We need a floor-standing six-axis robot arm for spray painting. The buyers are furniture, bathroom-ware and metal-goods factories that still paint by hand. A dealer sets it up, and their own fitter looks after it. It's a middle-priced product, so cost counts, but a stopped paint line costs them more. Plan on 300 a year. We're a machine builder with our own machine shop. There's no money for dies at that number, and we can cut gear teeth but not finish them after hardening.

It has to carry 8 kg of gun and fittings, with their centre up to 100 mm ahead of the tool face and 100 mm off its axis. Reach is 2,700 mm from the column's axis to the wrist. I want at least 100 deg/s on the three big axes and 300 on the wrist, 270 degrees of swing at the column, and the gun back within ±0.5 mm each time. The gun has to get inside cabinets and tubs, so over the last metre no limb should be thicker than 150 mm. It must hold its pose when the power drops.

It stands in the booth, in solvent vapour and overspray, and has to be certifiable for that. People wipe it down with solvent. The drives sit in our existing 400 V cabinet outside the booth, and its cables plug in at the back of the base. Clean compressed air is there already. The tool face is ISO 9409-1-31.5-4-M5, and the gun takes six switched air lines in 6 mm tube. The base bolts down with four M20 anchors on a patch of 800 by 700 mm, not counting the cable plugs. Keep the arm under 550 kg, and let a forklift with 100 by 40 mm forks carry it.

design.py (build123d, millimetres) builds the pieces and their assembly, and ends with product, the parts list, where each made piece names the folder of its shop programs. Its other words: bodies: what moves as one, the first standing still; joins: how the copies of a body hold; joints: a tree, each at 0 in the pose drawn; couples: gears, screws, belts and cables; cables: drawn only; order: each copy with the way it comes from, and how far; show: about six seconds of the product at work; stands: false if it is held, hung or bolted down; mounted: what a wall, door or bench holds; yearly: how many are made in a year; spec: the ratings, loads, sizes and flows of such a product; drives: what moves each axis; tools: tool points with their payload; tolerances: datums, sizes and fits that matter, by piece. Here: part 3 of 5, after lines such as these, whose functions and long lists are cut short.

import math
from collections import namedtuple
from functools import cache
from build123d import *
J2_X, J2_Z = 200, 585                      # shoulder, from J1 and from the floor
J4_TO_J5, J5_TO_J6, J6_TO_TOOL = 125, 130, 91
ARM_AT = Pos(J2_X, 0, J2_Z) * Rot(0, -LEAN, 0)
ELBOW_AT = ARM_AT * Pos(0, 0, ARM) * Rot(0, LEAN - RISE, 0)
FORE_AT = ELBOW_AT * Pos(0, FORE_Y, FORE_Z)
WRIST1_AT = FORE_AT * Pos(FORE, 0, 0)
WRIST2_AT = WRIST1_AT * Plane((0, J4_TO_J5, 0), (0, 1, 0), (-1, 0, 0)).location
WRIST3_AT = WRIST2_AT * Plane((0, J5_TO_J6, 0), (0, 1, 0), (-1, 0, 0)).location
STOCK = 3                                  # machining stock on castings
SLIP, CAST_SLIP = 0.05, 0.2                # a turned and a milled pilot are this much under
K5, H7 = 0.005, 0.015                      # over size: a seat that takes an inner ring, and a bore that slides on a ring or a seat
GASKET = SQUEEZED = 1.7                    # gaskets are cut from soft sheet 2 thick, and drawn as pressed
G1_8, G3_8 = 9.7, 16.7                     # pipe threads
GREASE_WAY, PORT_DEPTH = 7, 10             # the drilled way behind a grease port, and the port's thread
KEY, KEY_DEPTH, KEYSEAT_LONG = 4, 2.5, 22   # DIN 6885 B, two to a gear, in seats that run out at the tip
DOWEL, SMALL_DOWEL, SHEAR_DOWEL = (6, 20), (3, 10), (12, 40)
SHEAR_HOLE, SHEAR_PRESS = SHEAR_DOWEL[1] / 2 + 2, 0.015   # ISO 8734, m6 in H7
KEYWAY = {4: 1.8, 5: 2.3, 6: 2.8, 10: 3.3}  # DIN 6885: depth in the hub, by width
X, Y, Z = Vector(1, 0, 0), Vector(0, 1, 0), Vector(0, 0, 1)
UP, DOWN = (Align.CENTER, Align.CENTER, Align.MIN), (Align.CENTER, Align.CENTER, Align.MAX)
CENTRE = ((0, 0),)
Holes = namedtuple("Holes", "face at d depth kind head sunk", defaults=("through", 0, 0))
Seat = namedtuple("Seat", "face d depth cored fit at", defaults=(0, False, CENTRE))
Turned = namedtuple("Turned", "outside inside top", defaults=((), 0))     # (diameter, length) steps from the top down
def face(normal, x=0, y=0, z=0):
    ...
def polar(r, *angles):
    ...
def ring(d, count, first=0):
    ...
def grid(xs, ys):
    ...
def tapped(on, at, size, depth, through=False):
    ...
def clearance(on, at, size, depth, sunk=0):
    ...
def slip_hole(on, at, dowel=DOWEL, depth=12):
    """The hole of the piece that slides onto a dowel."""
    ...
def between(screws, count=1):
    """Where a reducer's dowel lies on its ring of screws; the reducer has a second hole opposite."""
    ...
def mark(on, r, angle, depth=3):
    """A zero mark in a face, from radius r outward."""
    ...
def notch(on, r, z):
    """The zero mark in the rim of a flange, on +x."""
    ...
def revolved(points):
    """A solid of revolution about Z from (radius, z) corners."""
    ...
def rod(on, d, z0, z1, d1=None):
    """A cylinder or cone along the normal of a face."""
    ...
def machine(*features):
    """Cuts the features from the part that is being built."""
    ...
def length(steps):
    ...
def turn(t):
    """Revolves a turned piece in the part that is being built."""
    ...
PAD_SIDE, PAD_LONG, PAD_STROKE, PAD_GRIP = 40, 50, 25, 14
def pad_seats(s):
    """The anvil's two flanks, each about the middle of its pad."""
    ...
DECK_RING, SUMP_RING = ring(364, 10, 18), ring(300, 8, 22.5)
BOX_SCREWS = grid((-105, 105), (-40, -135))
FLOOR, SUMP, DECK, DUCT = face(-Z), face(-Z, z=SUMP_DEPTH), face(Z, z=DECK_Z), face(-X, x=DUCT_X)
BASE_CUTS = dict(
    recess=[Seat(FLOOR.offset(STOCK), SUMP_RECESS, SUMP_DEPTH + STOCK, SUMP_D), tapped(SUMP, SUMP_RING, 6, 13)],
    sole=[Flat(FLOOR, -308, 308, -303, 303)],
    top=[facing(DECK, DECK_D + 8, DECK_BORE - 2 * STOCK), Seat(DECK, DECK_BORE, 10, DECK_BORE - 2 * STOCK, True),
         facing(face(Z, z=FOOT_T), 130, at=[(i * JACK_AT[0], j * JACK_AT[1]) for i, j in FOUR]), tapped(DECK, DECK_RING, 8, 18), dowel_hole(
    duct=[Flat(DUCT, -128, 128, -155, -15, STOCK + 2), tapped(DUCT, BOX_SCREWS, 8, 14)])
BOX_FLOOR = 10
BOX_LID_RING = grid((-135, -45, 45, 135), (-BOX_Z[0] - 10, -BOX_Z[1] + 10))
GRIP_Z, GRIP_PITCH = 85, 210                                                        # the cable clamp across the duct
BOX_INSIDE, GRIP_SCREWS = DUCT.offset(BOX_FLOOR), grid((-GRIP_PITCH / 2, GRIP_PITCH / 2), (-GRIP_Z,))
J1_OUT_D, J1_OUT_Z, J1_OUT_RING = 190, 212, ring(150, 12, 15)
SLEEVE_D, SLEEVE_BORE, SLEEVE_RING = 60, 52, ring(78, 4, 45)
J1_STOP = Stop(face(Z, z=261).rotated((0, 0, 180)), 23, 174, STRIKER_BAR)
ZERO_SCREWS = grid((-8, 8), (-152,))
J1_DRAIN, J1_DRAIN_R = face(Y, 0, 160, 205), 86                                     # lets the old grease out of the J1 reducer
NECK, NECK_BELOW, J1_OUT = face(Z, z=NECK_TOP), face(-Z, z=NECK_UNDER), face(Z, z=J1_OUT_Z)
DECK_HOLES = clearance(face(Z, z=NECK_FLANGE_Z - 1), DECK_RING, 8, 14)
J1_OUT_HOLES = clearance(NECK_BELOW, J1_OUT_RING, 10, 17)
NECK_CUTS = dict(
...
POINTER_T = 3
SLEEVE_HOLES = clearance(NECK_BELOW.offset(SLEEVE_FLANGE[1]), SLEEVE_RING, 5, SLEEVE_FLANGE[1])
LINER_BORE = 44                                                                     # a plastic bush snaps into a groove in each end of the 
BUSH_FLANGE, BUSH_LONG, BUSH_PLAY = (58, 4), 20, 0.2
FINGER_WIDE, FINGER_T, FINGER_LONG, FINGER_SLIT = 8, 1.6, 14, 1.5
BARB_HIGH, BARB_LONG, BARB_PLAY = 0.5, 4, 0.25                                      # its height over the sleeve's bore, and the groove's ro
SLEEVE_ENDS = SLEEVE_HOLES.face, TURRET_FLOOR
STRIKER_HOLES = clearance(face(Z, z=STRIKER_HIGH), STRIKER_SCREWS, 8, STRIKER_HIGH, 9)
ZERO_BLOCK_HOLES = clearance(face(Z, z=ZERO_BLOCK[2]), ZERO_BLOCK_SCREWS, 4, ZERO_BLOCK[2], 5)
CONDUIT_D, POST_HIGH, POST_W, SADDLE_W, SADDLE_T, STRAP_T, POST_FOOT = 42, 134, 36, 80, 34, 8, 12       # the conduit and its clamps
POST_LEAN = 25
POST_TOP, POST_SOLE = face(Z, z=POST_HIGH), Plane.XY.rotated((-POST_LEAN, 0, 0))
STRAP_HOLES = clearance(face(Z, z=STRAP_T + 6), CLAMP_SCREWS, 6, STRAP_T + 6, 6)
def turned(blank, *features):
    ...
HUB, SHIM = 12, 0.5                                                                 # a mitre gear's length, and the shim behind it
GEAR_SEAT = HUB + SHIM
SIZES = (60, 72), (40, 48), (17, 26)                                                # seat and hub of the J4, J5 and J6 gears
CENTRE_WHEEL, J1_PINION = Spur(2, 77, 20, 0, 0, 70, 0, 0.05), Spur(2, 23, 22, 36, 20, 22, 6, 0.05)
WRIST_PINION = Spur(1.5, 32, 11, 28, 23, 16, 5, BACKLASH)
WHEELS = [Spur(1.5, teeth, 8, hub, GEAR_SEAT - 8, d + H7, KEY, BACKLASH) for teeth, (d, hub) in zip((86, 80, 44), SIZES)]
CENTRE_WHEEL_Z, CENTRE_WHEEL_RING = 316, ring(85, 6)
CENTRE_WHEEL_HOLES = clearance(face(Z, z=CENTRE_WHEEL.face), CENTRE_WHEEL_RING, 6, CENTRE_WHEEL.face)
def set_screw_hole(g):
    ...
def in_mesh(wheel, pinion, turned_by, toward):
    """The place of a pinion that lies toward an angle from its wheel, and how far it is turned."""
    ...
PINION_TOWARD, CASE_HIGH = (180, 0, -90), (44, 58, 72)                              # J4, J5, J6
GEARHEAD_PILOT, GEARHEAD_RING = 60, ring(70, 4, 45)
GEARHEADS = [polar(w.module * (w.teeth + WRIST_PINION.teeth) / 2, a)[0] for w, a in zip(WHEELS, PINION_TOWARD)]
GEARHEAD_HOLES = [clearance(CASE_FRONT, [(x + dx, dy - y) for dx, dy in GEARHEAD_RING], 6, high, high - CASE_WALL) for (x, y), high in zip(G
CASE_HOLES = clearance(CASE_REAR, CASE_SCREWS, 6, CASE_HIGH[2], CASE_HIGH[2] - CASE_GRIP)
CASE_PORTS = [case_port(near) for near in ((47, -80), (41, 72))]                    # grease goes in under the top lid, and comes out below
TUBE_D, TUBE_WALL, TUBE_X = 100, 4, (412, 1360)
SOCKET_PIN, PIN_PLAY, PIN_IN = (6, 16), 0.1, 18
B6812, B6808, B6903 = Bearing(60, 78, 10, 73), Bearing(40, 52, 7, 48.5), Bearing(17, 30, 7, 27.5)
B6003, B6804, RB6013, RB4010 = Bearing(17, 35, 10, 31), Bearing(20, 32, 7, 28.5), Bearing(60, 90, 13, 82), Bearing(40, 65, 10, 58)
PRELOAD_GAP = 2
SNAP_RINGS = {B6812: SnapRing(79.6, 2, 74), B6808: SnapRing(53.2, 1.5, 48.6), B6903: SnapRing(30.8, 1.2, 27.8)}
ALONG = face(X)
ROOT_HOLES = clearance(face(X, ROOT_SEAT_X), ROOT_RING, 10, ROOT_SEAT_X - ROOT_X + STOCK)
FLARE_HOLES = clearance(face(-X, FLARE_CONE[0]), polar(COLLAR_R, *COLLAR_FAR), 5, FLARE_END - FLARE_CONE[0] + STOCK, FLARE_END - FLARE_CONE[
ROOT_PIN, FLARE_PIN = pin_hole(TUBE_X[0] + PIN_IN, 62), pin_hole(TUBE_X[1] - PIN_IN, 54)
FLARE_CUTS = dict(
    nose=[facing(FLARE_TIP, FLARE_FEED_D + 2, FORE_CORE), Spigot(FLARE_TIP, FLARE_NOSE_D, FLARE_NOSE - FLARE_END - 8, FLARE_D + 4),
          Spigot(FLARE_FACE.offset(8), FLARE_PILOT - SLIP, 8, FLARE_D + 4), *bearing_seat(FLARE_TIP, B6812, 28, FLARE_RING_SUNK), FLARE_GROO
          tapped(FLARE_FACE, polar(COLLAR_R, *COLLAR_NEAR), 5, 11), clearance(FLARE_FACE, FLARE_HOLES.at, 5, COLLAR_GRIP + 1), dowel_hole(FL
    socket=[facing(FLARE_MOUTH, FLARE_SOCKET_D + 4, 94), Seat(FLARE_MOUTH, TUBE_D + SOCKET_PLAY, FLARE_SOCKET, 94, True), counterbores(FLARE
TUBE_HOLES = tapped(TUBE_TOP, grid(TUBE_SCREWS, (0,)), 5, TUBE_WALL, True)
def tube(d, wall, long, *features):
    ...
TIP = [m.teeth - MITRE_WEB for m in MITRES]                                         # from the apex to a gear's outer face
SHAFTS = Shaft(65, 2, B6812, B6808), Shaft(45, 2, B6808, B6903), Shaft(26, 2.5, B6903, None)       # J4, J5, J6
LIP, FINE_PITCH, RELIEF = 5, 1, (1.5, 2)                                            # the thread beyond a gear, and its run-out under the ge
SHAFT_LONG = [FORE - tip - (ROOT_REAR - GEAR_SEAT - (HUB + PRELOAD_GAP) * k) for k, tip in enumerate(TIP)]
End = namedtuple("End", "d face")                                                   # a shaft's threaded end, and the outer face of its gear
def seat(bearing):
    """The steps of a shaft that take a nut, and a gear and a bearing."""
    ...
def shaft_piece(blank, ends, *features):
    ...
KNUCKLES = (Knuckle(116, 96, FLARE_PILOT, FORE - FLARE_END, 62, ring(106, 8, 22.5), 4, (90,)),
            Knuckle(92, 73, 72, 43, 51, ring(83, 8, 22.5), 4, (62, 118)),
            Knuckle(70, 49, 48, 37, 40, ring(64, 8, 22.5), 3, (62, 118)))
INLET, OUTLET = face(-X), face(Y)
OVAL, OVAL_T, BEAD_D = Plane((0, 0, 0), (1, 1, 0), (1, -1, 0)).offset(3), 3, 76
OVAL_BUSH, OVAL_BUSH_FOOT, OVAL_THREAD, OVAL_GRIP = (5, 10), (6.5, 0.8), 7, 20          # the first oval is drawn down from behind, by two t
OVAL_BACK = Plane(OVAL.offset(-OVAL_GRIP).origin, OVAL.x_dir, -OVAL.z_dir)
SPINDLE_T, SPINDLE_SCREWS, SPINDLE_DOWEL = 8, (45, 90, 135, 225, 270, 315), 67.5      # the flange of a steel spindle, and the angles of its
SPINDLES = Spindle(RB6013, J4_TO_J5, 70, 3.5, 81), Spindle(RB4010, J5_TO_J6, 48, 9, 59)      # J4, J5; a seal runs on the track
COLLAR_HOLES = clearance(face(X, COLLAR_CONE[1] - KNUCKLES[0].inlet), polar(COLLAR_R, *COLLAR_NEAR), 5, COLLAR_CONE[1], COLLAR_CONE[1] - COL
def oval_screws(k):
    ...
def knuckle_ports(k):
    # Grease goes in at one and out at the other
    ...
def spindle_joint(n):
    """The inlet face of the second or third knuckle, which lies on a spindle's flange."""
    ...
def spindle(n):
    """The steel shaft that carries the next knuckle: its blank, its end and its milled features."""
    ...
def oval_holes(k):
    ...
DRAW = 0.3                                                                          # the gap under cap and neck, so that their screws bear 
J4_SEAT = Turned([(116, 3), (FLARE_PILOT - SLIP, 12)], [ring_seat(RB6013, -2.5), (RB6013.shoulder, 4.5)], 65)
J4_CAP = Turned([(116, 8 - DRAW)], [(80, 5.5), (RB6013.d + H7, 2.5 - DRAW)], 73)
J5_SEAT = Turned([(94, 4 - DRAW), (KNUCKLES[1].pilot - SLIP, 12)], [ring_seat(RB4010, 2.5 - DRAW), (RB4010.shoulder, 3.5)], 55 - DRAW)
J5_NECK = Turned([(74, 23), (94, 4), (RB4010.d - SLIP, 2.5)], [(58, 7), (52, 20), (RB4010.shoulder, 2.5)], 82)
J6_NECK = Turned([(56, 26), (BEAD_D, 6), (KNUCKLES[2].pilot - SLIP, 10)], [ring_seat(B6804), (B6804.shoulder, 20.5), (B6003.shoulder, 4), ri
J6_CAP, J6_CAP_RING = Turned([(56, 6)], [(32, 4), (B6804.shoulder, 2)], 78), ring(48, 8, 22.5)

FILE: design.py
TOOL_FLANGE = Turned([(40, 11), (24, 8), (B6804.bore + K5, B6804.wide), (19.4, 24.5), *seat(B6003)[::-1]], [(20, 6), (0, 67 + LIP)], J6_TO_TOOL)       # ISO 9409-1-31.5-4-M5
J4_SEAT_HOLES = clearance(face(Z, z=J4_SEAT.top), KNUCKLES[0].screws, 4, 3)
J4_CAP_HOLES = clearance(face(Z, z=J4_CAP.top), KNUCKLES[0].screws, 4, 8 - DRAW, 4.5)
J4_CAP_CUTS = [J4_CAP_HOLES, mark(J4_CAP_HOLES.face, 43, -90, 2)]
J5_SEAT_HOLES = clearance(face(Z, z=J5_SEAT.top), KNUCKLES[1].screws, 4, 4 - DRAW)
J5_NECK_HOLES = clearance(face(Z, z=J5_SEAT.top + DRAW + 4), KNUCKLES[1].screws, 4, 4)
J5_NECK_CUTS = [J5_NECK_HOLES, mark(face(Z, z=J5_NECK.top), 32, -90, 2)]
J6_NECK_HOLES = clearance(face(Z, z=KNUCKLES[2].outlet + 6), KNUCKLES[2].screws, 3, 6)
J6_NECK_CUTS = [J6_NECK_HOLES, tapped(face(Z, z=J6_NECK.top), J6_CAP_RING, 3, 9)]
J6_CAP_HOLES = clearance(face(Z, z=J6_CAP.top), J6_CAP_RING, 3, 6, 3)
J6_CAP_CUTS = [J6_CAP_HOLES, mark(J6_CAP_HOLES.face, 18, 180, 2)]
TOOL_FACE, TOOL_END = face(Z, z=J6_TO_TOOL), End(B6003.bore, face(-Z, z=TIP[2]))
TOOL_HOLES = [tapped(TOOL_FACE, ring(31.5, 4, 45), 5, 11, True), Holes(TOOL_FACE, ring(31.5, 1, 90), 5, 7, "reamed")]
TOOL_NOTCH = notch(TOOL_FACE, 20, -5.5)


def make_j4_bearing_seat():
    return turned(J4_SEAT, J4_SEAT_HOLES)


def make_j4_seal_cap():
    return turned(J4_CAP, *J4_CAP_CUTS)


def make_j5_bearing_seat():
    return turned(J5_SEAT, J5_SEAT_HOLES)


def make_j5_neck():
    return turned(J5_NECK, *J5_NECK_CUTS)


def make_j6_neck():
    return turned(J6_NECK, *J6_NECK_CUTS)


def make_j6_seal_cap():
    return turned(J6_CAP, *J6_CAP_CUTS)


def make_tool_flange():
    return shaft_piece(TOOL_FLANGE, [TOOL_END], *TOOL_HOLES, TOOL_NOTCH)


# ---------------------------------------------------------------- standard parts
HEAD = {3: 5.5, 4: 7, 5: 8.5, 6: 10, 8: 13, 10: 16, 12: 18}
HEX_KEY = {3: 2.5, 4: 3, 5: 4, 6: 5, 8: 6, 10: 8, 12: 10}
CAP, BUTTON, GRUB = "ISO4762", "ISO7380", "ISO4026"
STANDOFF_THREAD = 7
DIAMOND, DIAMOND_HEAD, DIAMOND_SHANK = (4.5, 2.4), 5.92, 6.02                       # half diagonals of a diamond pin's relief, the size over its lands, and its r6 shank
SHIM_D, WAVE_WASHERS = (68, 45, 22), ((70, 77), (46, 51.5), (23, 29.5))
PRELOADS = 400, 240, 115                                                            # in N: over three times the weight of the shafts that each spring holds
PLAY = 0.05                                                                         # between the parts of a bought unit


def hexagon(flats, z, high, mode=Mode.ADD):
    with BuildSketch(mode=Mode.PRIVATE) as six:
        RegularPolygon(flats / 2, 6, major_radius=False)
    extrude(Pos(0, 0, z) * six.sketch, high, mode=mode)


def spun(points):
    """Revolves (radius, z) corners in the part that is being built."""
    add(revolved(points))


@cache
def make_screw(kind, d, long):
    r = d / 2
    head, key = {CAP: ([(HEAD[d] / 2, 0), (HEAD[d] / 2, 0.9 * d), (HEAD[d] / 2 - 0.1 * d, d)], HEX_KEY[d]),
                 BUTTON: ([(r + 2.25, 0), (r + 2.25, 0.08 * d), (r + 1.2, 0.36 * d), (r - 0.3, 0.55 * d)], d - 2),
                 GRUB: ([], r)}[kind]
    neck = r, 0
    top = (head or [neck])[-1][1]
    with BuildPart() as screw:
        spun([(0, -long), (r - 0.1 * d, -long), (r, 0.1 * d - long), neck, *head, (0, top)])
        hexagon(key, top, -0.42 * d, Mode.SUBTRACT)
    return screw.part


@cache
def make_inner_ring(b):
    return tube(b.bore + 0.32 * (b.d - b.bore), 0.16 * (b.d - b.bore), b.wide)


@cache
def make_outer_ring(b):
    race, rim = b.bore / 2 + 0.16 * (b.d - b.bore) + PLAY, b.d / 2 - 0.16 * (b.d - b.bore)
    with BuildPart() as outer:
        spun([(race, 0.3), (rim, 0.3), (rim, 0), (b.d / 2, 0), (b.d / 2, b.wide), (rim, b.wide), (rim, b.wide - 0.3), (race, b.wide - 0.3)])
    return outer.part


def make_shaft_seal(bore, d, wide):
    """Its lip is drawn as it lies on the shaft, and its steel case a little over size, for the press."""
    case = (d + 0.04) / 2
    with BuildPart() as seal:
        spun([(bore / 2 + 0.6, 0), (case, 0), (case, -wide), (bore / 2 + 1, -wide), (bore / 2, -0.6 * wide)])
    return seal.part


def make_o_ring(bore, cord):
    with BuildPart() as o_ring:
        Torus((bore + cord) / 2, cord / 2)
    return o_ring.part


def make_key():
    with BuildPart() as key:
        Box(HUB, KEY, KEY, align=UP)
    return key.part


def make_shim(k):
    return tube(SHIM_D[k], (SHIM_D[k] - SIZES[k][0]) / 2 - PLAY, SHIM)


def make_wave_washer(k):
    bore, d = WAVE_WASHERS[k]
    return tube(d, (d - bore) / 2, PRELOAD_GAP)                                     # the room that its waves fill


def make_buffer():
    return tube(BUFFER[0], (BUFFER[0] - STOP_D) / 2, BUFFER[1])


def make_snap_ring(b):
    s = SNAP_RINGS[b]
    with BuildPart() as snap_ring:
        with BuildSketch():
            Circle(s.groove / 2)
            Circle(s.bore / 2, mode=Mode.SUBTRACT)
            Rectangle(b.d / 8, b.d, align=(Align.CENTER, Align.MIN), mode=Mode.SUBTRACT)
        extrude(amount=s.thick)
    return snap_ring.part


def make_stop_pad():
    with BuildPart() as pad:
        with BuildSketch():
            RectangleRounded(PAD_SIDE, PAD_SIDE, 3)
        extrude(amount=PAD_LONG)
        machine(clearance(face(Z, z=PAD_LONG), CENTRE, 6, PAD_LONG, PAD_LONG - PAD_GRIP))
    return pad.part


def make_j2_buffer():
    side, long = J2_BUFFER
    with BuildPart() as buffer:
        with BuildSketch():
            RectangleRounded(side, side, 2)
        extrude(amount=long)
        machine(clearance(face(Z, z=long), CENTRE, 5, long, long - J2_BUFFER_GRIP))
    return buffer.part


def make_earth_nut():
    with BuildPart() as nut:
        hexagon(13, 0, 6.8)
        add(rod(Plane.XY, 8, 0, 6.8), mode=Mode.SUBTRACT)
    return nut.part


def make_dowel(size):
    return turned(Turned([size], (), size[1]))


def make_diamond_pin():
    """A dowel whose free half bears on two lands, on +x and -x."""
    d, long = DOWEL
    with BuildPart() as pin:
        turn(Turned([(DIAMOND_HEAD, long / 2), (DIAMOND_SHANK, long / 2)], (), long))
        with BuildSketch(Plane.XY.offset(long / 2)):
            Circle(d)
            Polygon(*((x * DIAMOND[0], 0) if x else (0, y * DIAMOND[1]) for x, y in ((1, 0), (0, 1), (-1, 0), (0, -1))), align=None, mode=Mode.SUBTRACT)
        extrude(amount=long / 2, mode=Mode.SUBTRACT)
    return pin.part


def make_shear_dowel():
    return make_dowel((SHEAR_DOWEL[0] + SHEAR_PRESS, SHEAR_DOWEL[1]))


def make_weld_stud():
    (d, long), (_, foot) = OVAL_BUSH, OVAL_BUSH_FOOT
    return turned(Turned([(d, long - foot), OVAL_BUSH_FOOT], [(3, OVAL_THREAD), (0, long - OVAL_THREAD)], long))


def make_standoff():
    long = BOX_LID_T + BOARD_LIFT
    return turned(Turned([(4.22, long)], [(3, STANDOFF_THREAD), (0, long - STANDOFF_THREAD)], long))


# ---------------------------------------------------------------- servo motors (flange on z = 0, shaft toward -z, sockets on +x)
Servo = namedtuple("Servo", "side stator brake encoder pilot pcd screw shaft reach key plug leads")
J1_SERVO = Servo(130, 140, 50, 40, 110, 145, 8, 22, 58, 6, 23, -1)
J2_SERVO = Servo(180, 165, 55, 40, 114.3, 200, 12, 35, 70, 10, 23, 1)
J3_SERVO = J1_SERVO._replace(stator=110)
WRIST_SERVO = Servo(80, 95, 35, 30, 70, 90, 6, 19, 35, 6, 12, 1)
SMALL_PLUG, PLUG_THREAD, PILOT_HIGH, TAIL_D = 12, 10, 3, 12


def octagon(s, z, high):
    with BuildSketch(mode=Mode.PRIVATE) as body:
        RegularPolygon(s.side / 2 - 1, 8, major_radius=False, rotation=22.5)
    extrude(Pos(0, 0, z) * body.sketch, high)


def square_flange(s, z, high):
    with BuildSketch(mode=Mode.PRIVATE) as plate:
        Rectangle(s.side, s.side)
        Circle(0.63 * s.side, mode=Mode.INTERSECT)
    extrude(Pos(0, 0, z) * plate.sketch, high)


def feather(d, width, z0, z1):
    """A shaft's key, on +x."""
    with Locations((d / 2 - 2, 0, z0)):
        Box(KEYWAY[width] + 1.7, width, z1 - z0, align=(Align.MIN, Align.CENTER, Align.MIN))


def socket(s, power):
    """The mouth of the angled socket on a brake (power) or an encoder; z points at the plug."""
    d, long = (s.plug, s.brake) if power else (SMALL_PLUG, s.encoder)
    return face(Z * s.leads, s.side / 2 + d / 2 + 2, (0.12 if power else -0.12) * s.side, (long + s.leads * (d + 5)) / 2), d


def make_stator(s):
    with BuildPart() as stator:
        square_flange(s, 0, 1.5 * s.screw)
        octagon(s, 0, s.stator)
        add(rod(Plane.XY, s.pilot - SLIP, -PILOT_HIGH, 0))
        add([rod(Plane.XY, s.shaft + 2 * PLAY, -PILOT_HIGH, 20), rod(Plane.XY, s.side / 2 + 1, 20, s.stator - 15), rod(Plane.XY, TAIL_D + 2 * PLAY, 20, s.stator)], mode=Mode.SUBTRACT)
        machine(clearance(face(Z, z=1.5 * s.screw), ring(s.pcd, 4, 45), s.screw, 1.5 * s.screw))
    return stator.part


def make_rotor(s):
    tail = s.stator + s.brake + 15
    with BuildPart() as rotor:
        turn(Turned([(TAIL_D, tail - s.stator + 15 + PLAY), (s.side / 2, s.stator - 35 - 2 * PLAY), (s.shaft, s.reach + 20 + PLAY)], (), tail))
        feather(s.shaft, s.key, 3 - s.reach, -10)
    return rotor.part


def servo_section(s, long, deep, power):
    mouth, d = socket(s, power)
    with BuildPart() as body:
        octagon(s, 0, long)
        add(rod(Plane.XY, TAIL_D + 1, 0, deep), mode=Mode.SUBTRACT)
        with Locations(mouth), Locations((-2, 0)):
            Box(d + 7, d + 3, d + 5, align=DOWN)
        add(rod(mouth, d, 0, PLUG_THREAD))
    return body.part


def make_brake(s):
    return servo_section(s, s.brake, s.brake, True)


def make_encoder(s):
    return servo_section(s, s.encoder, 16, False)


def make_plug(d):
    return turned(Turned([(0.8 * d, d - 2), (d + 3, d + 2)], [(0, 2 * d - PLUG_THREAD - 0.5), (d, PLUG_THREAD + 0.5)], 2 * d))


# ---------------------------------------------------------------- reducers
Reducer = namedtuple("Reducer", "out_d flange_d flange_t body_d body_t case_ring case_screw out_ring out_screw o_ring servo pad ratio")
J2_REDUCER = Reducer(J2_OUT_D, 266, 22, J2_CASE_D, J2_CASE_DEPTH, J2_CASE_RING, 10, J2_OUT_RING, 12, (219, 3), J2_SERVO, J2_MOTOR_Y - J2_OUT_Y, 153)
J3_REDUCER = Reducer(J3_OUT_D, 192, 20, J3_CASE_D, J3_CASE_DEPTH, J3_CASE_RING, 8, J3_OUT_RING, 10, (158, 2), J3_SERVO, J3_MOTOR_Y - J3_OUT_Y, 153)
REDUCER_GAP, OUT_THREAD, GREASE_WINDOW = 6, 22, 100
J1_RATIO, J1_O_RING, J1_HOLLOW, J1_INPUT_D = 45, (195, 3), 62, 100
J1_CASE_HOLES = clearance(face(-Z, z=J1_CASE_Z), J1_CASE_RING, 10, COLLAR_Z[0] - J1_CASE_Z, 11)
GEARHEAD_RATIO, GEARHEAD_LONG, GEARHEAD_REACH = 10, 70, 38


def o_ring_groove(o_ring, z):
    bore, cord = o_ring
    add(revolved([(bore / 2, z), (bore / 2 + 1.3 * cord, z), (bore / 2 + 1.3 * cord, z - 0.8 * cord), (bore / 2, z - 0.8 * cord)]), mode=Mode.SUBTRACT)


def input_d(r):
    return r.servo.shaft + 14


def make_reducer_case(r):
    """Ring gear and main bearings. The output face lies on z = 0 and the motor toward +z."""
    long = r.flange_t + r.body_t
    with BuildPart() as case:
        turn(Turned([(r.body_d - SLIP, r.body_t), (r.flange_d, r.flange_t)],
                    [(GREASE_WINDOW, 8), (r.out_d + 8 + 2 * PLAY, long - 14), (r.out_d + PLAY, 6)], REDUCER_GAP + long))
        o_ring_groove(r.o_ring, REDUCER_GAP + r.flange_t)
        machine(clearance(face(-Z, z=REDUCER_GAP), r.case_ring, r.case_screw, r.flange_t), slip_hole(face(Z, z=REDUCER_GAP + r.flange_t), between(r.case_ring, 2)))
    return case.part


def make_reducer_carrier(r):
    top = REDUCER_GAP + r.flange_t + r.body_t - 8 - PLAY
    with BuildPart() as carrier:
        turn(Turned([(r.out_d + 8, top - 12 - PLAY), (r.out_d - SLIP, 12 + PLAY)], [(input_d(r) + 2 * PLAY, 4), (input_d(r) + 6 + 2 * PLAY, top - 30), (0, 26)], top))
        machine(tapped(face(-Z), r.out_ring, r.out_screw, OUT_THREAD), slip_hole(face(-Z), between(r.out_ring, 2)), Holes(face(-Z), DRAIN, GREASE_WAY, top))
    return carrier.part


def keyed_sleeve(s, steps, top, deep):
    with BuildPart() as sleeve:
        turn(Turned(steps, [(s.shaft, deep), (0, length(steps) - deep)], top))
        with Locations((0, 0, top)):
            Box(s.shaft / 2 + KEYWAY[s.key], s.key, deep, align=(Align.MIN, Align.CENTER, Align.MAX), mode=Mode.SUBTRACT)
    return sleeve.part


def make_reducer_input(r):
    wall, top = REDUCER_GAP + r.flange_t + r.body_t - 12 - 2 * PLAY, r.pad - 7
    return keyed_sleeve(r.servo, [(input_d(r), top - wall), (input_d(r) + 6, wall - 26 - PLAY)], top, r.servo.reach - 6)


def make_j1_case():
    with BuildPart() as case:
        turn(Turned([(J1_OUT_D - SLIP, 26), (J1_CASE_D, COLLAR_Z[0] - J1_CASE_Z)],
                    [(J1_INPUT_D + 2 * PLAY, 7), (160 + 2 * PLAY, 34), (J1_OUT_D + 8 + 2 * PLAY, 40), (J1_OUT_D + PLAY, 8)], COLLAR_Z[0] + 26))
        o_ring_groove(J1_O_RING, COLLAR_Z[0])
        machine(J1_CASE_HOLES, slip_hole(face(Z, z=COLLAR_Z[0]), between(J1_CASE_RING, 2)))
    return case.part


def make_j1_carrier():
    with BuildPart() as carrier:
        turn(Turned([(160, 34), (J1_OUT_D + 8, 40 - 2 * PLAY), (J1_OUT_D - SLIP, 16 + PLAY)], [(J1_INPUT_D + 1, 22 - PLAY), (J1_HOLLOW, 68)], J1_OUT_Z + 90 - PLAY))
        output = face(-Z, z=J1_OUT_Z)
        machine(tapped(output, J1_OUT_RING, 10, OUT_THREAD), slip_hole(output, between(J1_OUT_RING, 2)), Holes(output, polar(J1_DRAIN_R, 270), GREASE_WAY, 56))
    return carrier.part


def make_j1_input():
    return turned(Turned([(CENTRE_WHEEL.bore - SLIP, 6), (J1_INPUT_D, 35)], [(J1_HOLLOW, 41)], CENTRE_WHEEL_Z + 6), tapped(face(Z, z=CENTRE_WHEEL_Z), CENTRE_WHEEL_RING, 6, 14))

def make_gearhead():
    """Its face lies on z = 0, its shaft toward -z."""
    with BuildPart() as head:
        turn(Turned([(78, 50), (GEARHEAD_PILOT - SLIP, PILOT_HIGH)], (), 50))
        square_flange(WRIST_SERVO, 50, GEARHEAD_LONG - 50)
        add([rod(Plane.XY, d + 2 * PLAY, z0, z1) for d, z0, z1 in ((25, -PILOT_HIGH, 25), (50, 25, 33), (32, 33, GEARHEAD_LONG))], mode=Mode.SUBTRACT)
        machine(Seat(face(Z, z=GEARHEAD_LONG), WRIST_SERVO.pilot, PILOT_HIGH + 0.5), tapped(face(-Z), GEARHEAD_RING, 6, 11),
                tapped(face(Z, z=GEARHEAD_LONG), ring(WRIST_SERVO.pcd, 4, 45), 6, 14))
    return head.part


def make_gearhead_output():
    g = WRIST_PINION
    with BuildPart() as output:
        turn(Turned([(50, 8 - 2 * PLAY), (25, 25 + PLAY + GEARHEAD_REACH - g.face - g.hub_long), (g.bore, g.face + g.hub_long)], (), 33 - PLAY))
        feather(g.bore, g.key, 3 - GEARHEAD_REACH, -8)
    return output.part


def make_gearhead_input():
    return keyed_sleeve(WRIST_SERVO, [(32, 33 - PLAY)], GEARHEAD_LONG - 4, WRIST_SERVO.reach - 3.5)


# ---------------------------------------------------------------- fittings (each bears on z = 0 and screws toward -z)
GLAND_HIGH, GLAND_NOSE, SOCKET_NOSE, STUB = 50, 50, 11, 8
Way = namedtuple("Way", "x y d")
# A gland's split insert grips both trunks, both tubes and the purge switch's cable; one way stays open for the purge air to come back
POWER_WAY, SIGNAL_WAY, AIR_WAY, PURGE_WAY, SWITCH_WAY, RETURN_WAY = GLAND_WAYS = Way(-4, 6, 16), Way(-8, -7, 10), Way(2, -11, 8), Way(10, -6, 8), Way(5.5, 12.5, 4), Way(10, 4, 10)
GRIP_BAR, GRIP_WAYS = (GRIP_PITCH + 16, 28, 16), [Way(24 * k - 40, 0, d) for k, d in enumerate((4, 16, 8, 16, 8, 13))]
BOOT_NECK, BOOT_BODY = (20, 24), (28, 20)                                           # a trunk branches in a boot, whose neck lies in a clamp
CLAMP_LONG, CLAMP_HIGH, CLAMP_SLIT = 20, 23, 1
SPACER = 12, 5.3, 25                                                                # lifts the elbow's clamp off bosses that the wrist motors have to pass
TURRET_WAYS, ELBOW_WAYS = [Way(26 * k, 0, d) for k, d in ((-1, BOOT_NECK[0]), (0, POWER_WAY.d), (1, BOOT_NECK[0]))], [Way(16 * k, 0, BOOT_NECK[0]) for k in (-1, 1)]
MANIFOLD = 96, 50, 30
SWITCH_HIGH, OUTLET_HIGH, TAIL = 36, 48, (8.5, 12)
PLUG_SUNK = 0.5


def ways(on, holes, depth):
    return [Holes(on, ((hole.x, hole.y),), hole.d, depth) for hole in holes]


def make_conduit_gland():
    with BuildPart() as gland:
        turn(Turned([(56, GLAND_HIGH - 10), (PORT_THREAD + 10, 10), (PORT_THREAD, 18), (33, GLAND_NOSE - 18)], (), GLAND_HIGH))
        hexagon(52, 0, 10)
        machine(*ways(face(Z, z=GLAND_HIGH), GLAND_WAYS, GLAND_HIGH + GLAND_NOSE))
    return gland.part


def make_cable_grip():
    top, feet = face(Z, z=GRIP_BAR[2]), [(x, 0) for x, _ in GRIP_SCREWS]
    with BuildPart() as bar:
        with BuildSketch(top):
            RectangleRounded(*GRIP_BAR[:2], 4)
        extrude(amount=STOCK - GRIP_BAR[2])
        with Locations(*feet):
            Cylinder(8, STOCK, align=UP)
        machine(*ways(top, GRIP_WAYS, GRIP_BAR[2]), clearance(top, feet, 5, GRIP_BAR[2]))
    return bar.part


def make_sleeve_bush():
    """A rounded mouth for the cables, and a thin skirt with four barbed fingers."""
    (flange, high), mouth, r = BUSH_FLANGE, LINER_BORE / 2, (SLEEVE_BORE - BUSH_PLAY) / 2
    crest, catch, root, tip = SLEEVE_BORE / 2 + BARB_HIGH, BARB_LONG - BUSH_LONG, FINGER_LONG - BUSH_LONG, -BUSH_LONG
    with BuildPart() as bush:
        spun([(r - FINGER_T, catch), (crest, catch), (crest, catch - 1), (r, tip), (r - FINGER_T, tip)])
        with BuildSketch(), PolarLocations(r, 4):
            Rectangle(FINGER_WIDE, FINGER_WIDE)
        extrude(amount=tip, mode=Mode.INTERSECT)
        spun([(mouth, high), (flange / 2, high), (flange / 2, 0), (r, 0), (r, tip), (r - FINGER_T, tip), (r - FINGER_T, root), (mouth, root + high)])
        fillet(bush.edges().group_by(Axis.Z)[-1].sort_by(SortBy.LENGTH)[0], 3.5)
        with BuildSketch(Plane.XY.offset(root)), PolarLocations(r, 4), GridLocations(0, FINGER_WIDE + FINGER_SLIT, 1, 2):
            Rectangle(FINGER_WIDE, FINGER_SLIT)
        extrude(amount=-FINGER_LONG, mode=Mode.SUBTRACT)
    return bush.part


def make_socket(s):
    """A bulkhead housing with its pin insert."""
    floor, high = 12, 29
    with BuildPart() as housing:
        with BuildSketch():
            RectangleRounded(SOCKET_WINDOW + 8, s.pitch + 10, 4)
        extrude(amount=SOCKET_FLANGE)
        with BuildSketch():
            RectangleRounded(SOCKET_WINDOW + 8, s.window + 10, 5)
        extrude(amount=high)
        with BuildSketch(Plane.XY.offset(floor)):
            RectangleRounded(SOCKET_WINDOW, s.window + 2, 3)
        extrude(amount=high, mode=Mode.SUBTRACT)
        with BuildSketch():
            RectangleRounded(SOCKET_WINDOW - 1, s.window - 1, 3)
        extrude(amount=-SOCKET_NOSE)
        with BuildSketch(Plane.XY.offset(floor)):
            for d, across, along_it in s.pins:
                with Locations(*grid(across, along_it)):
                    Circle(d / 2)
        extrude(amount=10)
        machine(clearance(face(Z, z=SOCKET_FLANGE), SOCKET_HOLES[SOCKETS.index(s)].at, 4, SOCKET_FLANGE))
    return housing.part


def make_purge_socket():
    with BuildPart() as body:
        turn(Turned([(12, 11), (17, 4), (PURGE_THREAD, STUB), (14, SOCKET_NOSE - STUB)], [(10, 9), (0, 6 + SOCKET_NOSE)], 15))
        hexagon(18, 0, 4)
    return body.part


def make_air_inlet():
    with BuildPart() as inlet:
        turn(Turned([(14, 18), (G1_8, STUB), (8, 8)], [(8, 12), (5, 22)], 18))
        hexagon(14, 0, 6)
    return inlet.part


def make_pressure_switch():
    with BuildPart() as switch:
        turn(Turned([(26, SWITCH_HIGH - 8), (14, 8), (G1_8, 5)], (), SWITCH_HIGH))
        hexagon(17, 0, 8)
    return switch.part


def make_outlet_valve():
    with BuildPart() as valve:
        turn(Turned([(30, OUTLET_HIGH - 8), (24, 8), (G3_8, BOX_LID_T)], [(14, 24), (0, OUTLET_HIGH + BOX_LID_T - 24)], OUTLET_HIGH))
        hexagon(27, 0, 8)
    return valve.part


def make_screw_plug():
    with BuildPart() as plug:
        turn(Turned([(G1_8, STUB)]))
        hexagon(5, 0, -4, Mode.SUBTRACT)
    return plug.part


def make_relief_valve():
    (side, long), collar = VALVE_BODY, 4
    with BuildPart() as valve:
        turn(Turned([(24, collar), (G3_8, 12)], [(0, 2), (10, collar + 10)], collar))
        with BuildSketch(Plane.XY.offset(collar)):
            RectangleRounded(side, side, 4)
        extrude(amount=long)
    return valve.part


def bulkhead_stem(head, tube_d):
    """A fitting whose tail reaches through the wall and grips a tube inside, in the part that is being built."""
    turn(Turned([head, (G1_8, STUB), TAIL], [(0, 5), (tube_d - 1, head[1] + STUB - 5), (tube_d, TAIL[1])], head[1]))
    hexagon(13, 0, 6)
    add(rod(Plane.XY, tube_d - 1, 0, 6), mode=Mode.SUBTRACT)


def make_elbow_fitting():
    outlet = face(X, z=15)
    with BuildPart() as fitting:
        bulkhead_stem((11, 22), 4)
        add([rod(outlet, 10, 2, 20), rod(outlet, 12, 14, 18)])
        add([rod(outlet, 6, 8, 20), rod(outlet, 3, 0, 8)], mode=Mode.SUBTRACT)
    return fitting.part


def make_silencer():
    with BuildPart() as silencer:
        bulkhead_stem((12, 22), 6)
    return silencer.part


def make_breather():
    with BuildPart() as breather:
        turn(Turned([(11, 6), (G1_8, STUB)], [(0, 2), (5, 4 + STUB)], 6))
        hexagon(13, 0, 4)
        add(rod(Plane.XY, 5, 0, 4), mode=Mode.SUBTRACT)
    return breather.part


def make_harness_clamp(holes, pitch):
    """One of two halves. The cables lie on z = 0 and run along y."""
    back = face(Z, z=CLAMP_HIGH)
    with BuildPart() as half:
        with BuildSketch(back):
            RectangleRounded(pitch + 14, CLAMP_LONG, 3)
        extrude(amount=CLAMP_SLIT / 2 - CLAMP_HIGH)
        machine(*ways(face(Y, y=CLAMP_LONG / 2), holes, CLAMP_LONG), clearance(back, grid((-pitch / 2, pitch / 2), (0,)), 5, CLAMP_HIGH))
    return half.part


def make_clamp_spacer():
    d, bore, long = SPACER
    return tube(d, (d - bore) / 2, long)


def make_breakout_boot():
    """The trunk comes in at z = 0, and its leads leave from the top."""
    return turned(Turned([BOOT_BODY, BOOT_NECK], (), BOOT_NECK[1] + BOOT_BODY[1]))


def make_valve_manifold():
    with BuildPart() as manifold:
        with BuildSketch():
            RectangleRounded(*MANIFOLD[:2], 3)
        extrude(amount=MANIFOLD[2])
        machine(clearance(face(Z, z=MANIFOLD[2]), MANIFOLD_SCREWS, 5, MANIFOLD[2]))
    return manifold.part


# ---------------------------------------------------------------- where the pieces lie
WORLD, FLIP, HALF_TURN = Location(), Rot(180, 0, 0), Rot(0, 0, 180)


def way(frame, axis=Z):
    return (frame * Pos(axis)).position - frame.position


def spots(on, at, lift=0, frame=WORLD):
    return [frame * on.location * Pos(x, y, lift) for x, y in at]


def seats(holes, frame=WORLD):
    """Where the heads of the screws bear."""
    return spots(holes.face, holes.at, -holes.sunk, frame)


def tips(frame, k, key_in, key_out):
    """The tips of the two shafts of a mitre pair; their keys lie so that a tooth meets a gap."""
    return frame * Plane(-X * TIP[k], key_in, X).location, frame * Plane(Y * TIP[k], key_out, -Y).location


def dowels(cuts, frame, size=DOWEL):
    holes = [f for f in cuts if isinstance(f, Holes) and f.kind == "reamed" and f.d == size[0]]
    return [at for f in holes for at in spots(f.face, f.at, -f.depth, frame)]


def gasket_on(on, frame=WORLD):
    return frame * on.offset((SQUEEZED - GASKET) / 2).location


SUMP_PLATE_AT, BOX_LID_AT, TOP_LID_AT = SUMP.offset(SQUEEZED).location, BOX_LID.location, ELBOW_AT * LID.offset(SQUEEZED).location
HATCH_PLACE = HATCH_SEAT.offset(SQUEEZED).location * Pos(*HATCH_AT)
SOCKETS_AT, BOARD_PLACE = spots(BOX_LID, [s.at for s in SOCKETS], BOX_LID_T), HATCH_PLACE * Pos(*BOARD_AT, -BOARD_LIFT) * FLIP * Rot(0, 0, 90)
MANIFOLD_PLACE = ELBOW_AT * MANIFOLD_PAD.location
GRIP_PLACE, OUTLET_PLACE = BOX_INSIDE.location * Pos(0, -GRIP_Z), HATCH_PLACE * Pos(*PURGE_OUTLET) * FLIP
SWITCHES_AT = [HATCH_PLACE * Pos(*SWITCH_PORT) * FLIP, ELBOW_AT * VENT.offset(-VENT_BOSS).location * FLIP]
# The cables run through a harness clamp toward its -y. Boots: signal and power in the turret, then power and signal in the elbow.
CLAMPS_AT = [Pos(*TURRET_CLAMP_AT, J1_MOTOR_Z + CLAMP_HIGH) * Rot(0, 0, 90), ELBOW_AT * ELBOW_CLAMP.offset(SPACER[2] + CLAMP_HIGH).location]
BOOTS_AT = [clamp * face(-Y, hole.x, BOOT_NECK[1] / 2).location for clamp, holes in zip(CLAMPS_AT, (TURRET_WAYS, ELBOW_WAYS)) for hole in holes if hole.d == BOOT_NECK[0]]
PADS_AT, J2_BUFFERS_AT = ([on.location for on in flanks] for flanks in (pad_seats(J1_STOP), BUFFER_SEATS))
PINS_AT = [FORE_AT * hole.face.offset(-SOCKET_PIN[1]).location for hole in (ROOT_PIN, FLARE_PIN)]
BUSHES_AT = [end.location for end in SLEEVE_ENDS]
CAPS_AT = [ARM_AT * on.location for on in CAP_SEATS]
POSTS_AT = [cap * Pos(0, z, CAP_T) * side * Rot(POST_LEAN, 0, 0) for cap, z, side in zip(CAPS_AT, POST_Z, (HALF_TURN, WORLD))]
STRAPS_AT = [post * Pos(0, 0, POST_HIGH) for post in POSTS_AT]
GLANDS_AT = [PORT.location, ELBOW_AT * ELBOW_PORT.location]
FITTINGS_AT, TUBE_AT = spots(UNDERSIDE, FITTING_ROW, 0, ELBOW_AT), FORE_AT * ALONG.offset(TUBE_X[0]).location

J2_CASE_AT, J3_CASE_AT = Pos(J2_X, J2_OUT_Y, J2_Z) * OUTLET.location, ELBOW_AT * Pos(0, J3_OUT_Y, 0) * OUTLET.location
J2_CARRIER_AT, J3_CARRIER_AT = (ARM_AT * on.location for on in HUB_FACES)
J1_MOTOR, J2_MOTOR, J3_MOTOR = J1_PAD.location, J2_PAD.location * HALF_TURN, ELBOW_AT * J3_PAD.location * HALF_TURN
J1_ROTOR = J1_MOTOR * Rot(0, 0, in_mesh(CENTRE_WHEEL, J1_PINION, 0, -90)[1])
J1_PINION_AT = J1_ROTOR * Pos(0, 0, CENTRE_WHEEL_Z - 1 - J1_MOTOR_Z)

# J4 takes one mitre pair, J5 two and J6 three.
J4_IN, J4_OUT = tips(WRIST1_AT, 0, -Z, Z)
J5_IN, J5_IDLE = tips(WRIST1_AT, 1, Y, X)
J5_ON, J5_OUT = tips(WRIST2_AT, 1, -Z, Z)
J6_IN, J6_IDLE = tips(WRIST1_AT, 2, Y, X)
J6_ON, J6_IDLE2 = tips(WRIST2_AT, 2, -Z, Z)
J6_ON2, J6_OUT = tips(WRIST3_AT, 2, -Y, -X)
FRONT_TIPS = J4_IN, J5_IN, J6_IN
REAR_TIPS = [tip * Pos(0, 0, -long) * FLIP for tip, long in zip(FRONT_TIPS, SHAFT_LONG)]
KNUCKLES_AT = WRIST1_AT, WRIST2_AT, WRIST3_AT
NECKS_AT = [frame * OUTLET.location for frame in KNUCKLES_AT]
OVALS_AT = [frame * OVAL.location for frame in KNUCKLES_AT]

CASE_AT = ELBOW_AT * BULKHEAD.location
GEARHEADS_AT = [CASE_AT * Pos(x, y, high) * Rot(0, 0, toward + 180) for (x, y), high, toward in zip(GEARHEADS, CASE_HIGH, PINION_TOWARD)]
OUTPUTS_AT = [CASE_AT * Pos(x, y, high) * Rot(0, 0, in_mesh(wheel, WRIST_PINION, key, toward)[1])
              for (x, y), high, wheel, key, toward in zip(GEARHEADS, CASE_HIGH, WHEELS, (90, 0, 0), PINION_TOWARD)]
PINIONS_AT = [at * Pos(0, 0, -GEARHEAD_REACH) for at in OUTPUTS_AT]
WRIST_MOTORS = [at * Pos(0, 0, GEARHEAD_LONG) for at in GEARHEADS_AT]
MOTORS = list(zip((J1_SERVO, J2_SERVO, J3_SERVO, *[WRIST_SERVO] * 3), (J1_MOTOR, J2_MOTOR, J3_MOTOR, *WRIST_MOTORS)))
BRAKES_AT = [at * Pos(0, 0, s.stator) for s, at in MOTORS]
ENCODERS_AT = [at * Pos(0, 0, s.stator + s.brake) for s, at in MOTORS]
POWER_PLUGS = [at * socket(s, True)[0].location for (s, _), at in zip(MOTORS, BRAKES_AT)]
ENCODER_PLUGS = [at * socket(s, False)[0].location for (s, _), at in zip(MOTORS, ENCODERS_AT)]

# Gears on the shafts' ends: name, place, shaft. Each has two keys and a ring nut, and each mitre gear a shim.
GEARS = [("J4 wheel-1", REAR_TIPS[0], "Outer journal-1"), ("J5 wheel-1", REAR_TIPS[1], "Middle journal-1"), ("J6 wheel-1", REAR_TIPS[2], "Inner journal-1"),
         ("Large mitre gear-1", J4_IN, "Outer journal-2"), ("Large mitre gear-2", J4_OUT, "J4 spindle-1"),
         ("Middle mitre gear-1", J5_IN, "Middle journal-2"), ("Middle mitre gear-2", J5_IDLE, "Hollow idler-1"),
         ("Middle mitre gear-3", J5_ON, "Hollow idler-1"), ("Middle mitre gear-4", J5_OUT, "J5 spindle-1"),
         ("Small mitre gear-1", J6_IN, "Inner journal-2"), ("Small mitre gear-2", J6_IDLE, "First idler-1"), ("Small mitre gear-3", J6_ON, "First idler-1"),
         ("Small mitre gear-4", J6_IDLE2, "Second idler-1"), ("Small mitre gear-5", J6_ON2, "Second idler-1"), ("Small mitre gear-6", J6_OUT, "Tool flange-1")]
GEAR_SIZES, SIZE_NAMES = [0, 1, 2, *[0] * 2, *[1] * 4, *[2] * 6], ("Large", "Middle", "Small")
NUT_NAMES = [f"{SIZE_NAMES[k]} ring nut-{GEAR_SIZES[:n].count(k)}" for n, k in enumerate(GEAR_SIZES, 1)]
KEYS_AT = [at * side * Plane((SIZES[k][0] / 2 - KEY_DEPTH, 0, -HUB / 2), Z, X).location for (_, at, _), k in zip(GEARS, GEAR_SIZES) for side in (WORLD, HALF_TURN)]

# Bearings: place, shaft, housing. Only the inner ring is pressed; the outer ring slides into its seat.
BEHIND = Pos(0, 0, -GEAR_SEAT)
BEARINGS = {
    "6812": (B6812, [(REAR_TIPS[0] * BEHIND, "Outer journal-1", "Forearm root-1"), (J4_IN * BEHIND, "Outer journal-2", "Forearm flare-1")]),
    "6808": (B6808, [(REAR_TIPS[1] * BEHIND, "Middle journal-1", "Outer journal-1"), (J5_IN * BEHIND, "Middle journal-2", "Outer journal-2"),
                     (J5_IDLE * BEHIND, "Hollow idler-1", "J4 spindle-1"), (J5_ON * BEHIND, "Hollow idler-1", "J4 spindle-1")]),
    "6903": (B6903, [(REAR_TIPS[2] * BEHIND, "Inner journal-1", "Middle journal-1"), (J6_IN * BEHIND, "Inner journal-2", "Middle journal-2"),
                     (J6_IDLE * BEHIND, "First idler-1", "Hollow idler-1"), (J6_ON * BEHIND, "First idler-1", "Hollow idler-1"),
                     (J6_IDLE2 * BEHIND, "Second idler-1", "J5 spindle-1"), (J6_ON2 * BEHIND, "Second idler-1", "J5 spindle-1")]),
    "6003": (B6003, [(J6_OUT * BEHIND, "Tool flange-1", "J6 neck-1")]),
    "6804": (B6804, [(NECKS_AT[2] * Pos(0, 0, J6_NECK.top), "Tool flange-1", "J6 neck-1")]),
    "J4 roller": (RB6013, [(J4_OUT * BEHIND, "J4 spindle-1", "J4 bearing seat-1")]),
    "J5 roller": (RB4010, [(J5_OUT * BEHIND, "J5 spindle-1", "J5 bearing seat-1")])}
WASHERS_AT = [tip * BEHIND * Pos(0, 0, -s.runs_in.wide - PRELOAD_GAP) for tip, s in zip(REAR_TIPS, SHAFTS)]
SNAP_RINGS_AT, SNAP_RING_HOSTS = [tip * BEHIND for tip in FRONT_TIPS], ("Forearm flare-1", "Outer journal-2", "Middle journal-2")

# Shaft seals: sizes, place, housing.
SEALS = {"J1 seal": ((SLEEVE_D, 75, 8), Pos(0, 0, J1_MOTOR_Z - 8), "Turret-1"), "J4 seal": ((SPINDLES[0].track, 80, 5), NECKS_AT[0] * Pos(0, 0, J4_CAP.top), "J4 seal cap-1"),
         "J5 seal": ((SPINDLES[1].track, 58, 7), NECKS_AT[1] * Pos(0, 0, J5_NECK.top), "J5 neck-1"), "J6 seal": ((24, 32, 4), NECKS_AT[2] * Pos(0, 0, J6_CAP.top), "J6 seal cap-1")}

# What is pressed or screwed into a casting: place, casting.
STOPS = [(at, "Lower arm-1") for at in spots(ARM_STOP, J3_STOPS, 0, ARM_AT)]
SHEAR_DOWELS = [(at, host) for host, cuts, size in (("Base-1", BASE_CUTS["top"], SHEAR_DOWEL), ("Turret-1", TURRET_CUTS["under"], STRIKER_REAM)) for at in dowels(cuts, WORLD, size)]
# A pilot centres each face of a reducer, and a diamond pin, with its lands along the ring of screws, clocks it; the screws carry the torque
DIAMOND_PINS = [(at, host) for host, cuts, frame in (("Neck ring-1", NECK_CUTS["top"], WORLD), ("Turret-1", TURRET_CUTS["under"] + TURRET_CUTS["shoulder"], WORLD),
                                                     ("Lower arm-1", sum(HUB_CUTS, []), ARM_AT), ("Elbow housing-1", ELBOW_CUTS["joint"], ELBOW_AT)) for at in dowels(cuts, frame)]
DOWELS = [(at, host) for host, cuts, frame in (("Elbow housing-1", ELBOW_CUTS["nose"] + ELBOW_CUTS["bulkhead"], ELBOW_AT), ("Forearm flare-1", FLARE_CUTS["nose"], FORE_AT)) for at in dowels(cuts, frame)]
SMALL_DOWELS = [(spots(spindle_joint(n), polar(SPINDLES[n - 1].pcd / 2, SPINDLE_DOWEL), -SMALL_DOWEL[1] / 2, KNUCKLES_AT[n])[0], host)
                for n, host in ((1, "Second knuckle-1"), (2, "Third knuckle-1"))]
# A grease inlet and an outlet for J1, J2, J3 and the gear case, then the port that reads the elbow's pressure.
PORTS = [(J1_PLUG.location, "Turret-1"), (J1_DRAIN.location, "Neck ring-1"), (J2_PLUG.location, "Turret-1"), (CAPS_AT[0] * Pos(*DRAIN[0]), "Lower arm-1"),
         (ELBOW_AT * J3_PLUG.location, "Elbow housing-1"), (CAPS_AT[1] * Pos(*DRAIN[0]), "Lower arm-1"), *((CASE_AT * on.location, "Gear case-1") for on in CASE_PORTS),
         (ELBOW_AT * TEST_PORT.location, "Elbow housing-1")]
KNUCKLE_PORTS = [(frame * on.location, f"{nth} knuckle-1") for nth, k, frame in zip(("First", "Second", "Third"), KNUCKLES, KNUCKLES_AT) for on in knuckle_ports(k)]


def motor_screws(s, at):
    return spots(Plane.XY, ring(s.pcd, 4, 45), 1.5 * s.screw, at)


def reducer_screws(r, at):
    return spots(face(-Z, z=REDUCER_GAP), r.case_ring, 0, at)


def set_screw(g, at):
    return at * set_screw_hole(g).face.offset(6 - (g.hub - g.bore) / 2).location


GREEN, GREY, BLACK, STEEL = "#2db52d paint", "#6e6a6e paint", "#262428 paint", "blackened steel"
Screws = namedtuple("Screws", "kind d long body places finish", defaults=(STEEL,))
SCREWS = {
    "Bottom plate screw": Screws(BUTTON, 6, 16, "base", spots(SUMP, SUMP_RING, SQUEEZED + SUMP_PLATE_T)),
    "Entry box screw": Screws(CAP, 8, 20, "base", spots(DUCT, BOX_SCREWS, BOX_FLOOR)),
    "Cable grip screw": Screws(CAP, 5, 25, "base", spots(BOX_INSIDE, GRIP_SCREWS, GRIP_BAR[2])),
    "Box lid screw": Screws(CAP, 5, 16, "base", spots(BOX_LID, BOX_LID_RING, BOX_LID_T), GREEN),
    "Socket screw": Screws(CAP, 4, 10, "base", [at for holes in SOCKET_HOLES for at in spots(holes.face, holes.at, SOCKET_FLANGE, BOX_LID_AT)]),
    "Hatch screw": Screws(CAP, 4, 12, "base", spots(LID_FACE, HATCH_RING, 0, HATCH_PLACE), GREEN),
    "Board screw": Screws(CAP, 3, 6, "base", spots(Plane.XY, BOARD_HOLES, BOARD_T, BOARD_PLACE)),
    "Earth screw": Screws(CAP, 8, 16, "base", spots(BOX_LID, (EARTH,), BOX_LID_T), "brass"),
    "Deck screw": Screws(CAP, 8, 25, "base", seats(DECK_HOLES), GREEN),
    "Bracket screw": Screws(CAP, 5, 12, "base", spots(NECK, ZERO_SCREWS, BRACKET_T), GREEN),
    "J1 pad screw": Screws(CAP, 6, 25, "base", [at * Pos(0, 0, PAD_GRIP) for at in PADS_AT]),
    "J1 carrier screw": Screws(CAP, 10, 35, "base", seats(J1_OUT_HOLES)),
    "Sleeve screw": Screws(CAP, 5, 16, "base", seats(SLEEVE_HOLES)),
    "Centre wheel screw": Screws(CAP, 6, 30, "centre wheel", seats(CENTRE_WHEEL_HOLES, Pos(0, 0, CENTRE_WHEEL_Z))),
    "J1 case screw": Screws(CAP, 10, 65, "turret", seats(J1_CASE_HOLES)),
    "Striker screw": Screws(CAP, 8, 45, "turret", seats(STRIKER_HOLES, COLLAR.location), GREEN),
    "Zero block screw": Screws(CAP, 4, 40, "turret", seats(ZERO_BLOCK_HOLES, ZERO_BLOCK_SEAT.location), GREEN),
    "J2 pad screw": Screws(BUTTON, 5, 12, "turret", [at * Pos(0, 0, J2_BUFFER_GRIP) for at in J2_BUFFERS_AT]),
    "J1 set screw": Screws(GRUB, 5, 6, "J1 rotor", [set_screw(J1_PINION, J1_PINION_AT)]),

    "J1 motor screw": Screws(CAP, 8, 25, "turret", motor_screws(J1_SERVO, J1_MOTOR)),
    "Turret clamp screw": Screws(CAP, 5, 55, "turret", spots(TURRET_FLOOR, TURRET_CLAMP_SCREWS, 2 * CLAMP_HIGH)),
    "J2 case screw": Screws(CAP, 10, 40, "turret", reducer_screws(J2_REDUCER, J2_CASE_AT), GREEN),
    "J2 motor screw": Screws(CAP, 12, 30, "turret", motor_screws(J2_SERVO, J2_MOTOR)),
    "Pointer screw": Screws(CAP, 4, 10, "turret", spots(J2_MARK, POINTER_SCREWS, POINTER_T), GREEN),
    "Shoulder cover screw": Screws(BUTTON, 5, 16, "turret", seats(SHOULDER_COVER_HOLES), GREY),
    "J2 output screw": Screws(CAP, 12, 45, "lower arm", spots(HUBS[0], J2_OUT_RING, -HUB_SEAT[0], ARM_AT)),
    "J3 output screw": Screws(CAP, 10, 35, "lower arm", spots(HUBS[1], J3_OUT_RING, -HUB_SEAT[1], ARM_AT)),
    "Post screw": Screws(CAP, 6, 25, "lower arm", [at for post in POSTS_AT for at in spots(POST_SOLE, POST_SCREWS, POST_FOOT, post)]),
    "Strap screw": Screws(CAP, 6, 20, "lower arm", [at for strap in STRAPS_AT for at in seats(STRAP_HOLES, strap)]),
    "J3 case screw": Screws(CAP, 8, 35, "elbow", reducer_screws(J3_REDUCER, J3_CASE_AT), GREEN),
    "J3 motor screw": Screws(CAP, 8, 25, "elbow", motor_screws(J3_SERVO, J3_MOTOR)),
    "Gearhead screw": Screws(CAP, 6, 20, "elbow", [at for holes in GEARHEAD_HOLES for at in seats(holes, CASE_AT)]),
    **{f"J{k + 4} set screw": Screws(GRUB, 5, 6, f"J{k + 4} pinion", [set_screw(WRIST_PINION, at)]) for k, at in enumerate(PINIONS_AT)},
    "Gear case screw": Screws(CAP, 6, 40, "elbow", seats(CASE_HOLES, CASE_AT)),
    "Wrist motor screw": Screws(CAP, 6, 20, "elbow", [at for motor in WRIST_MOTORS for at in motor_screws(WRIST_SERVO, motor)]),
    "Manifold screw": Screws(CAP, 5, 40, "elbow", spots(Plane.XY, MANIFOLD_SCREWS, MANIFOLD[2], MANIFOLD_PLACE)),
    "Elbow clamp screw": Screws(CAP, 5, 80, "elbow", spots(ELBOW_CLAMP, ELBOW_CLAMP_SCREWS, SPACER[2] + 2 * CLAMP_HIGH, ELBOW_AT)),
    "Elbow pointer screw": Screws(CAP, 4, 10, "elbow", spots(J3_MARK, J3_POINTER_SCREWS, POINTER_T, ELBOW_AT), GREEN),
    "Tube screw": Screws(BUTTON, 5, 6, "elbow", seats(TUBE_HOLES, TUBE_AT), GREEN),
    "Top lid screw": Screws(BUTTON, 5, 12, "elbow", spots(Plane.XY, LID_RING, LID_T, TOP_LID_AT), GREEN),
    "Blanking screw": Screws(BUTTON, 6, 10, "elbow", seats(STRIP_HOLES, ELBOW_AT), GREEN),
    "Elbow cover screw": Screws(BUTTON, 5, 16, "elbow", seats(ELBOW_COVER_HOLES, ELBOW_AT), GREY),
    "Root screw": Screws(CAP, 10, 45, "elbow", seats(ROOT_HOLES, FORE_AT), GREEN),
    "Collar screw": Screws(CAP, 5, 16, "elbow", seats(COLLAR_HOLES, WRIST1_AT)),
    "Flare screw": Screws(CAP, 5, 16, "elbow", seats(FLARE_HOLES, FORE_AT), GREEN),
    "J4 neck screw": Screws(CAP, 4, 16, "elbow", seats(J4_CAP_HOLES, NECKS_AT[0])),
    "J4 spindle screw": Screws(CAP, 4, 12, "second knuckle", seats(spindle(0)[2], J4_OUT)),
    "J5 spindle screw": Screws(CAP, 4, 12, "third knuckle", seats(spindle(1)[2], J5_OUT)),
    "J5 neck screw": Screws(CAP, 4, 16, "second knuckle", seats(J5_NECK_HOLES, NECKS_AT[1])),
    "J6 neck screw": Screws(CAP, 3, 12, "third knuckle", seats(J6_NECK_HOLES, NECKS_AT[2])),
    "J6 cap screw": Screws(CAP, 3, 10, "third knuckle", seats(J6_CAP_HOLES, NECKS_AT[2])),
    "First oval screw": Screws(CAP, 3, 16, "elbow", spots(OVAL_BACK, oval_screws(KNUCKLES[0]), 0, WRIST1_AT), BLACK),
    **{f"{nth} oval screw": Screws(CAP, 3, 8, f"{nth.lower()} knuckle", seats(oval_holes(k), at), BLACK) for nth, k, at in zip(("Second", "Third"), KNUCKLES[1:], OVALS_AT[1:])}}


def screws(name):
    s = SCREWS[name]
    return [at * make_screw(s.kind, s.d, s.long) for at in s.places]


def rings(name, make):
    bearing, places = BEARINGS[name]
    return [at * FLIP * make(bearing) for at, _, _ in places]


def gears(name, gear):
    return [at * gear for copy, at, _ in GEARS if copy.startswith(name)]


def nuts(k, nut):
    return [at * nut for (_, at, _), size in zip(GEARS, GEAR_SIZES) if size == k]


def shims(k):
    return [at * BEHIND * make_shim(k) for copy, at, _ in GEARS if copy.startswith(SIZE_NAMES[k])]


def seal(name):
    sizes, at, _ = SEALS[name]
    return at * make_shaft_seal(*sizes)


def o_ring_at(frame, z, o_ring):
    return frame * Pos(0, 0, z - 0.4 * o_ring[1]) * make_o_ring(*o_ring)
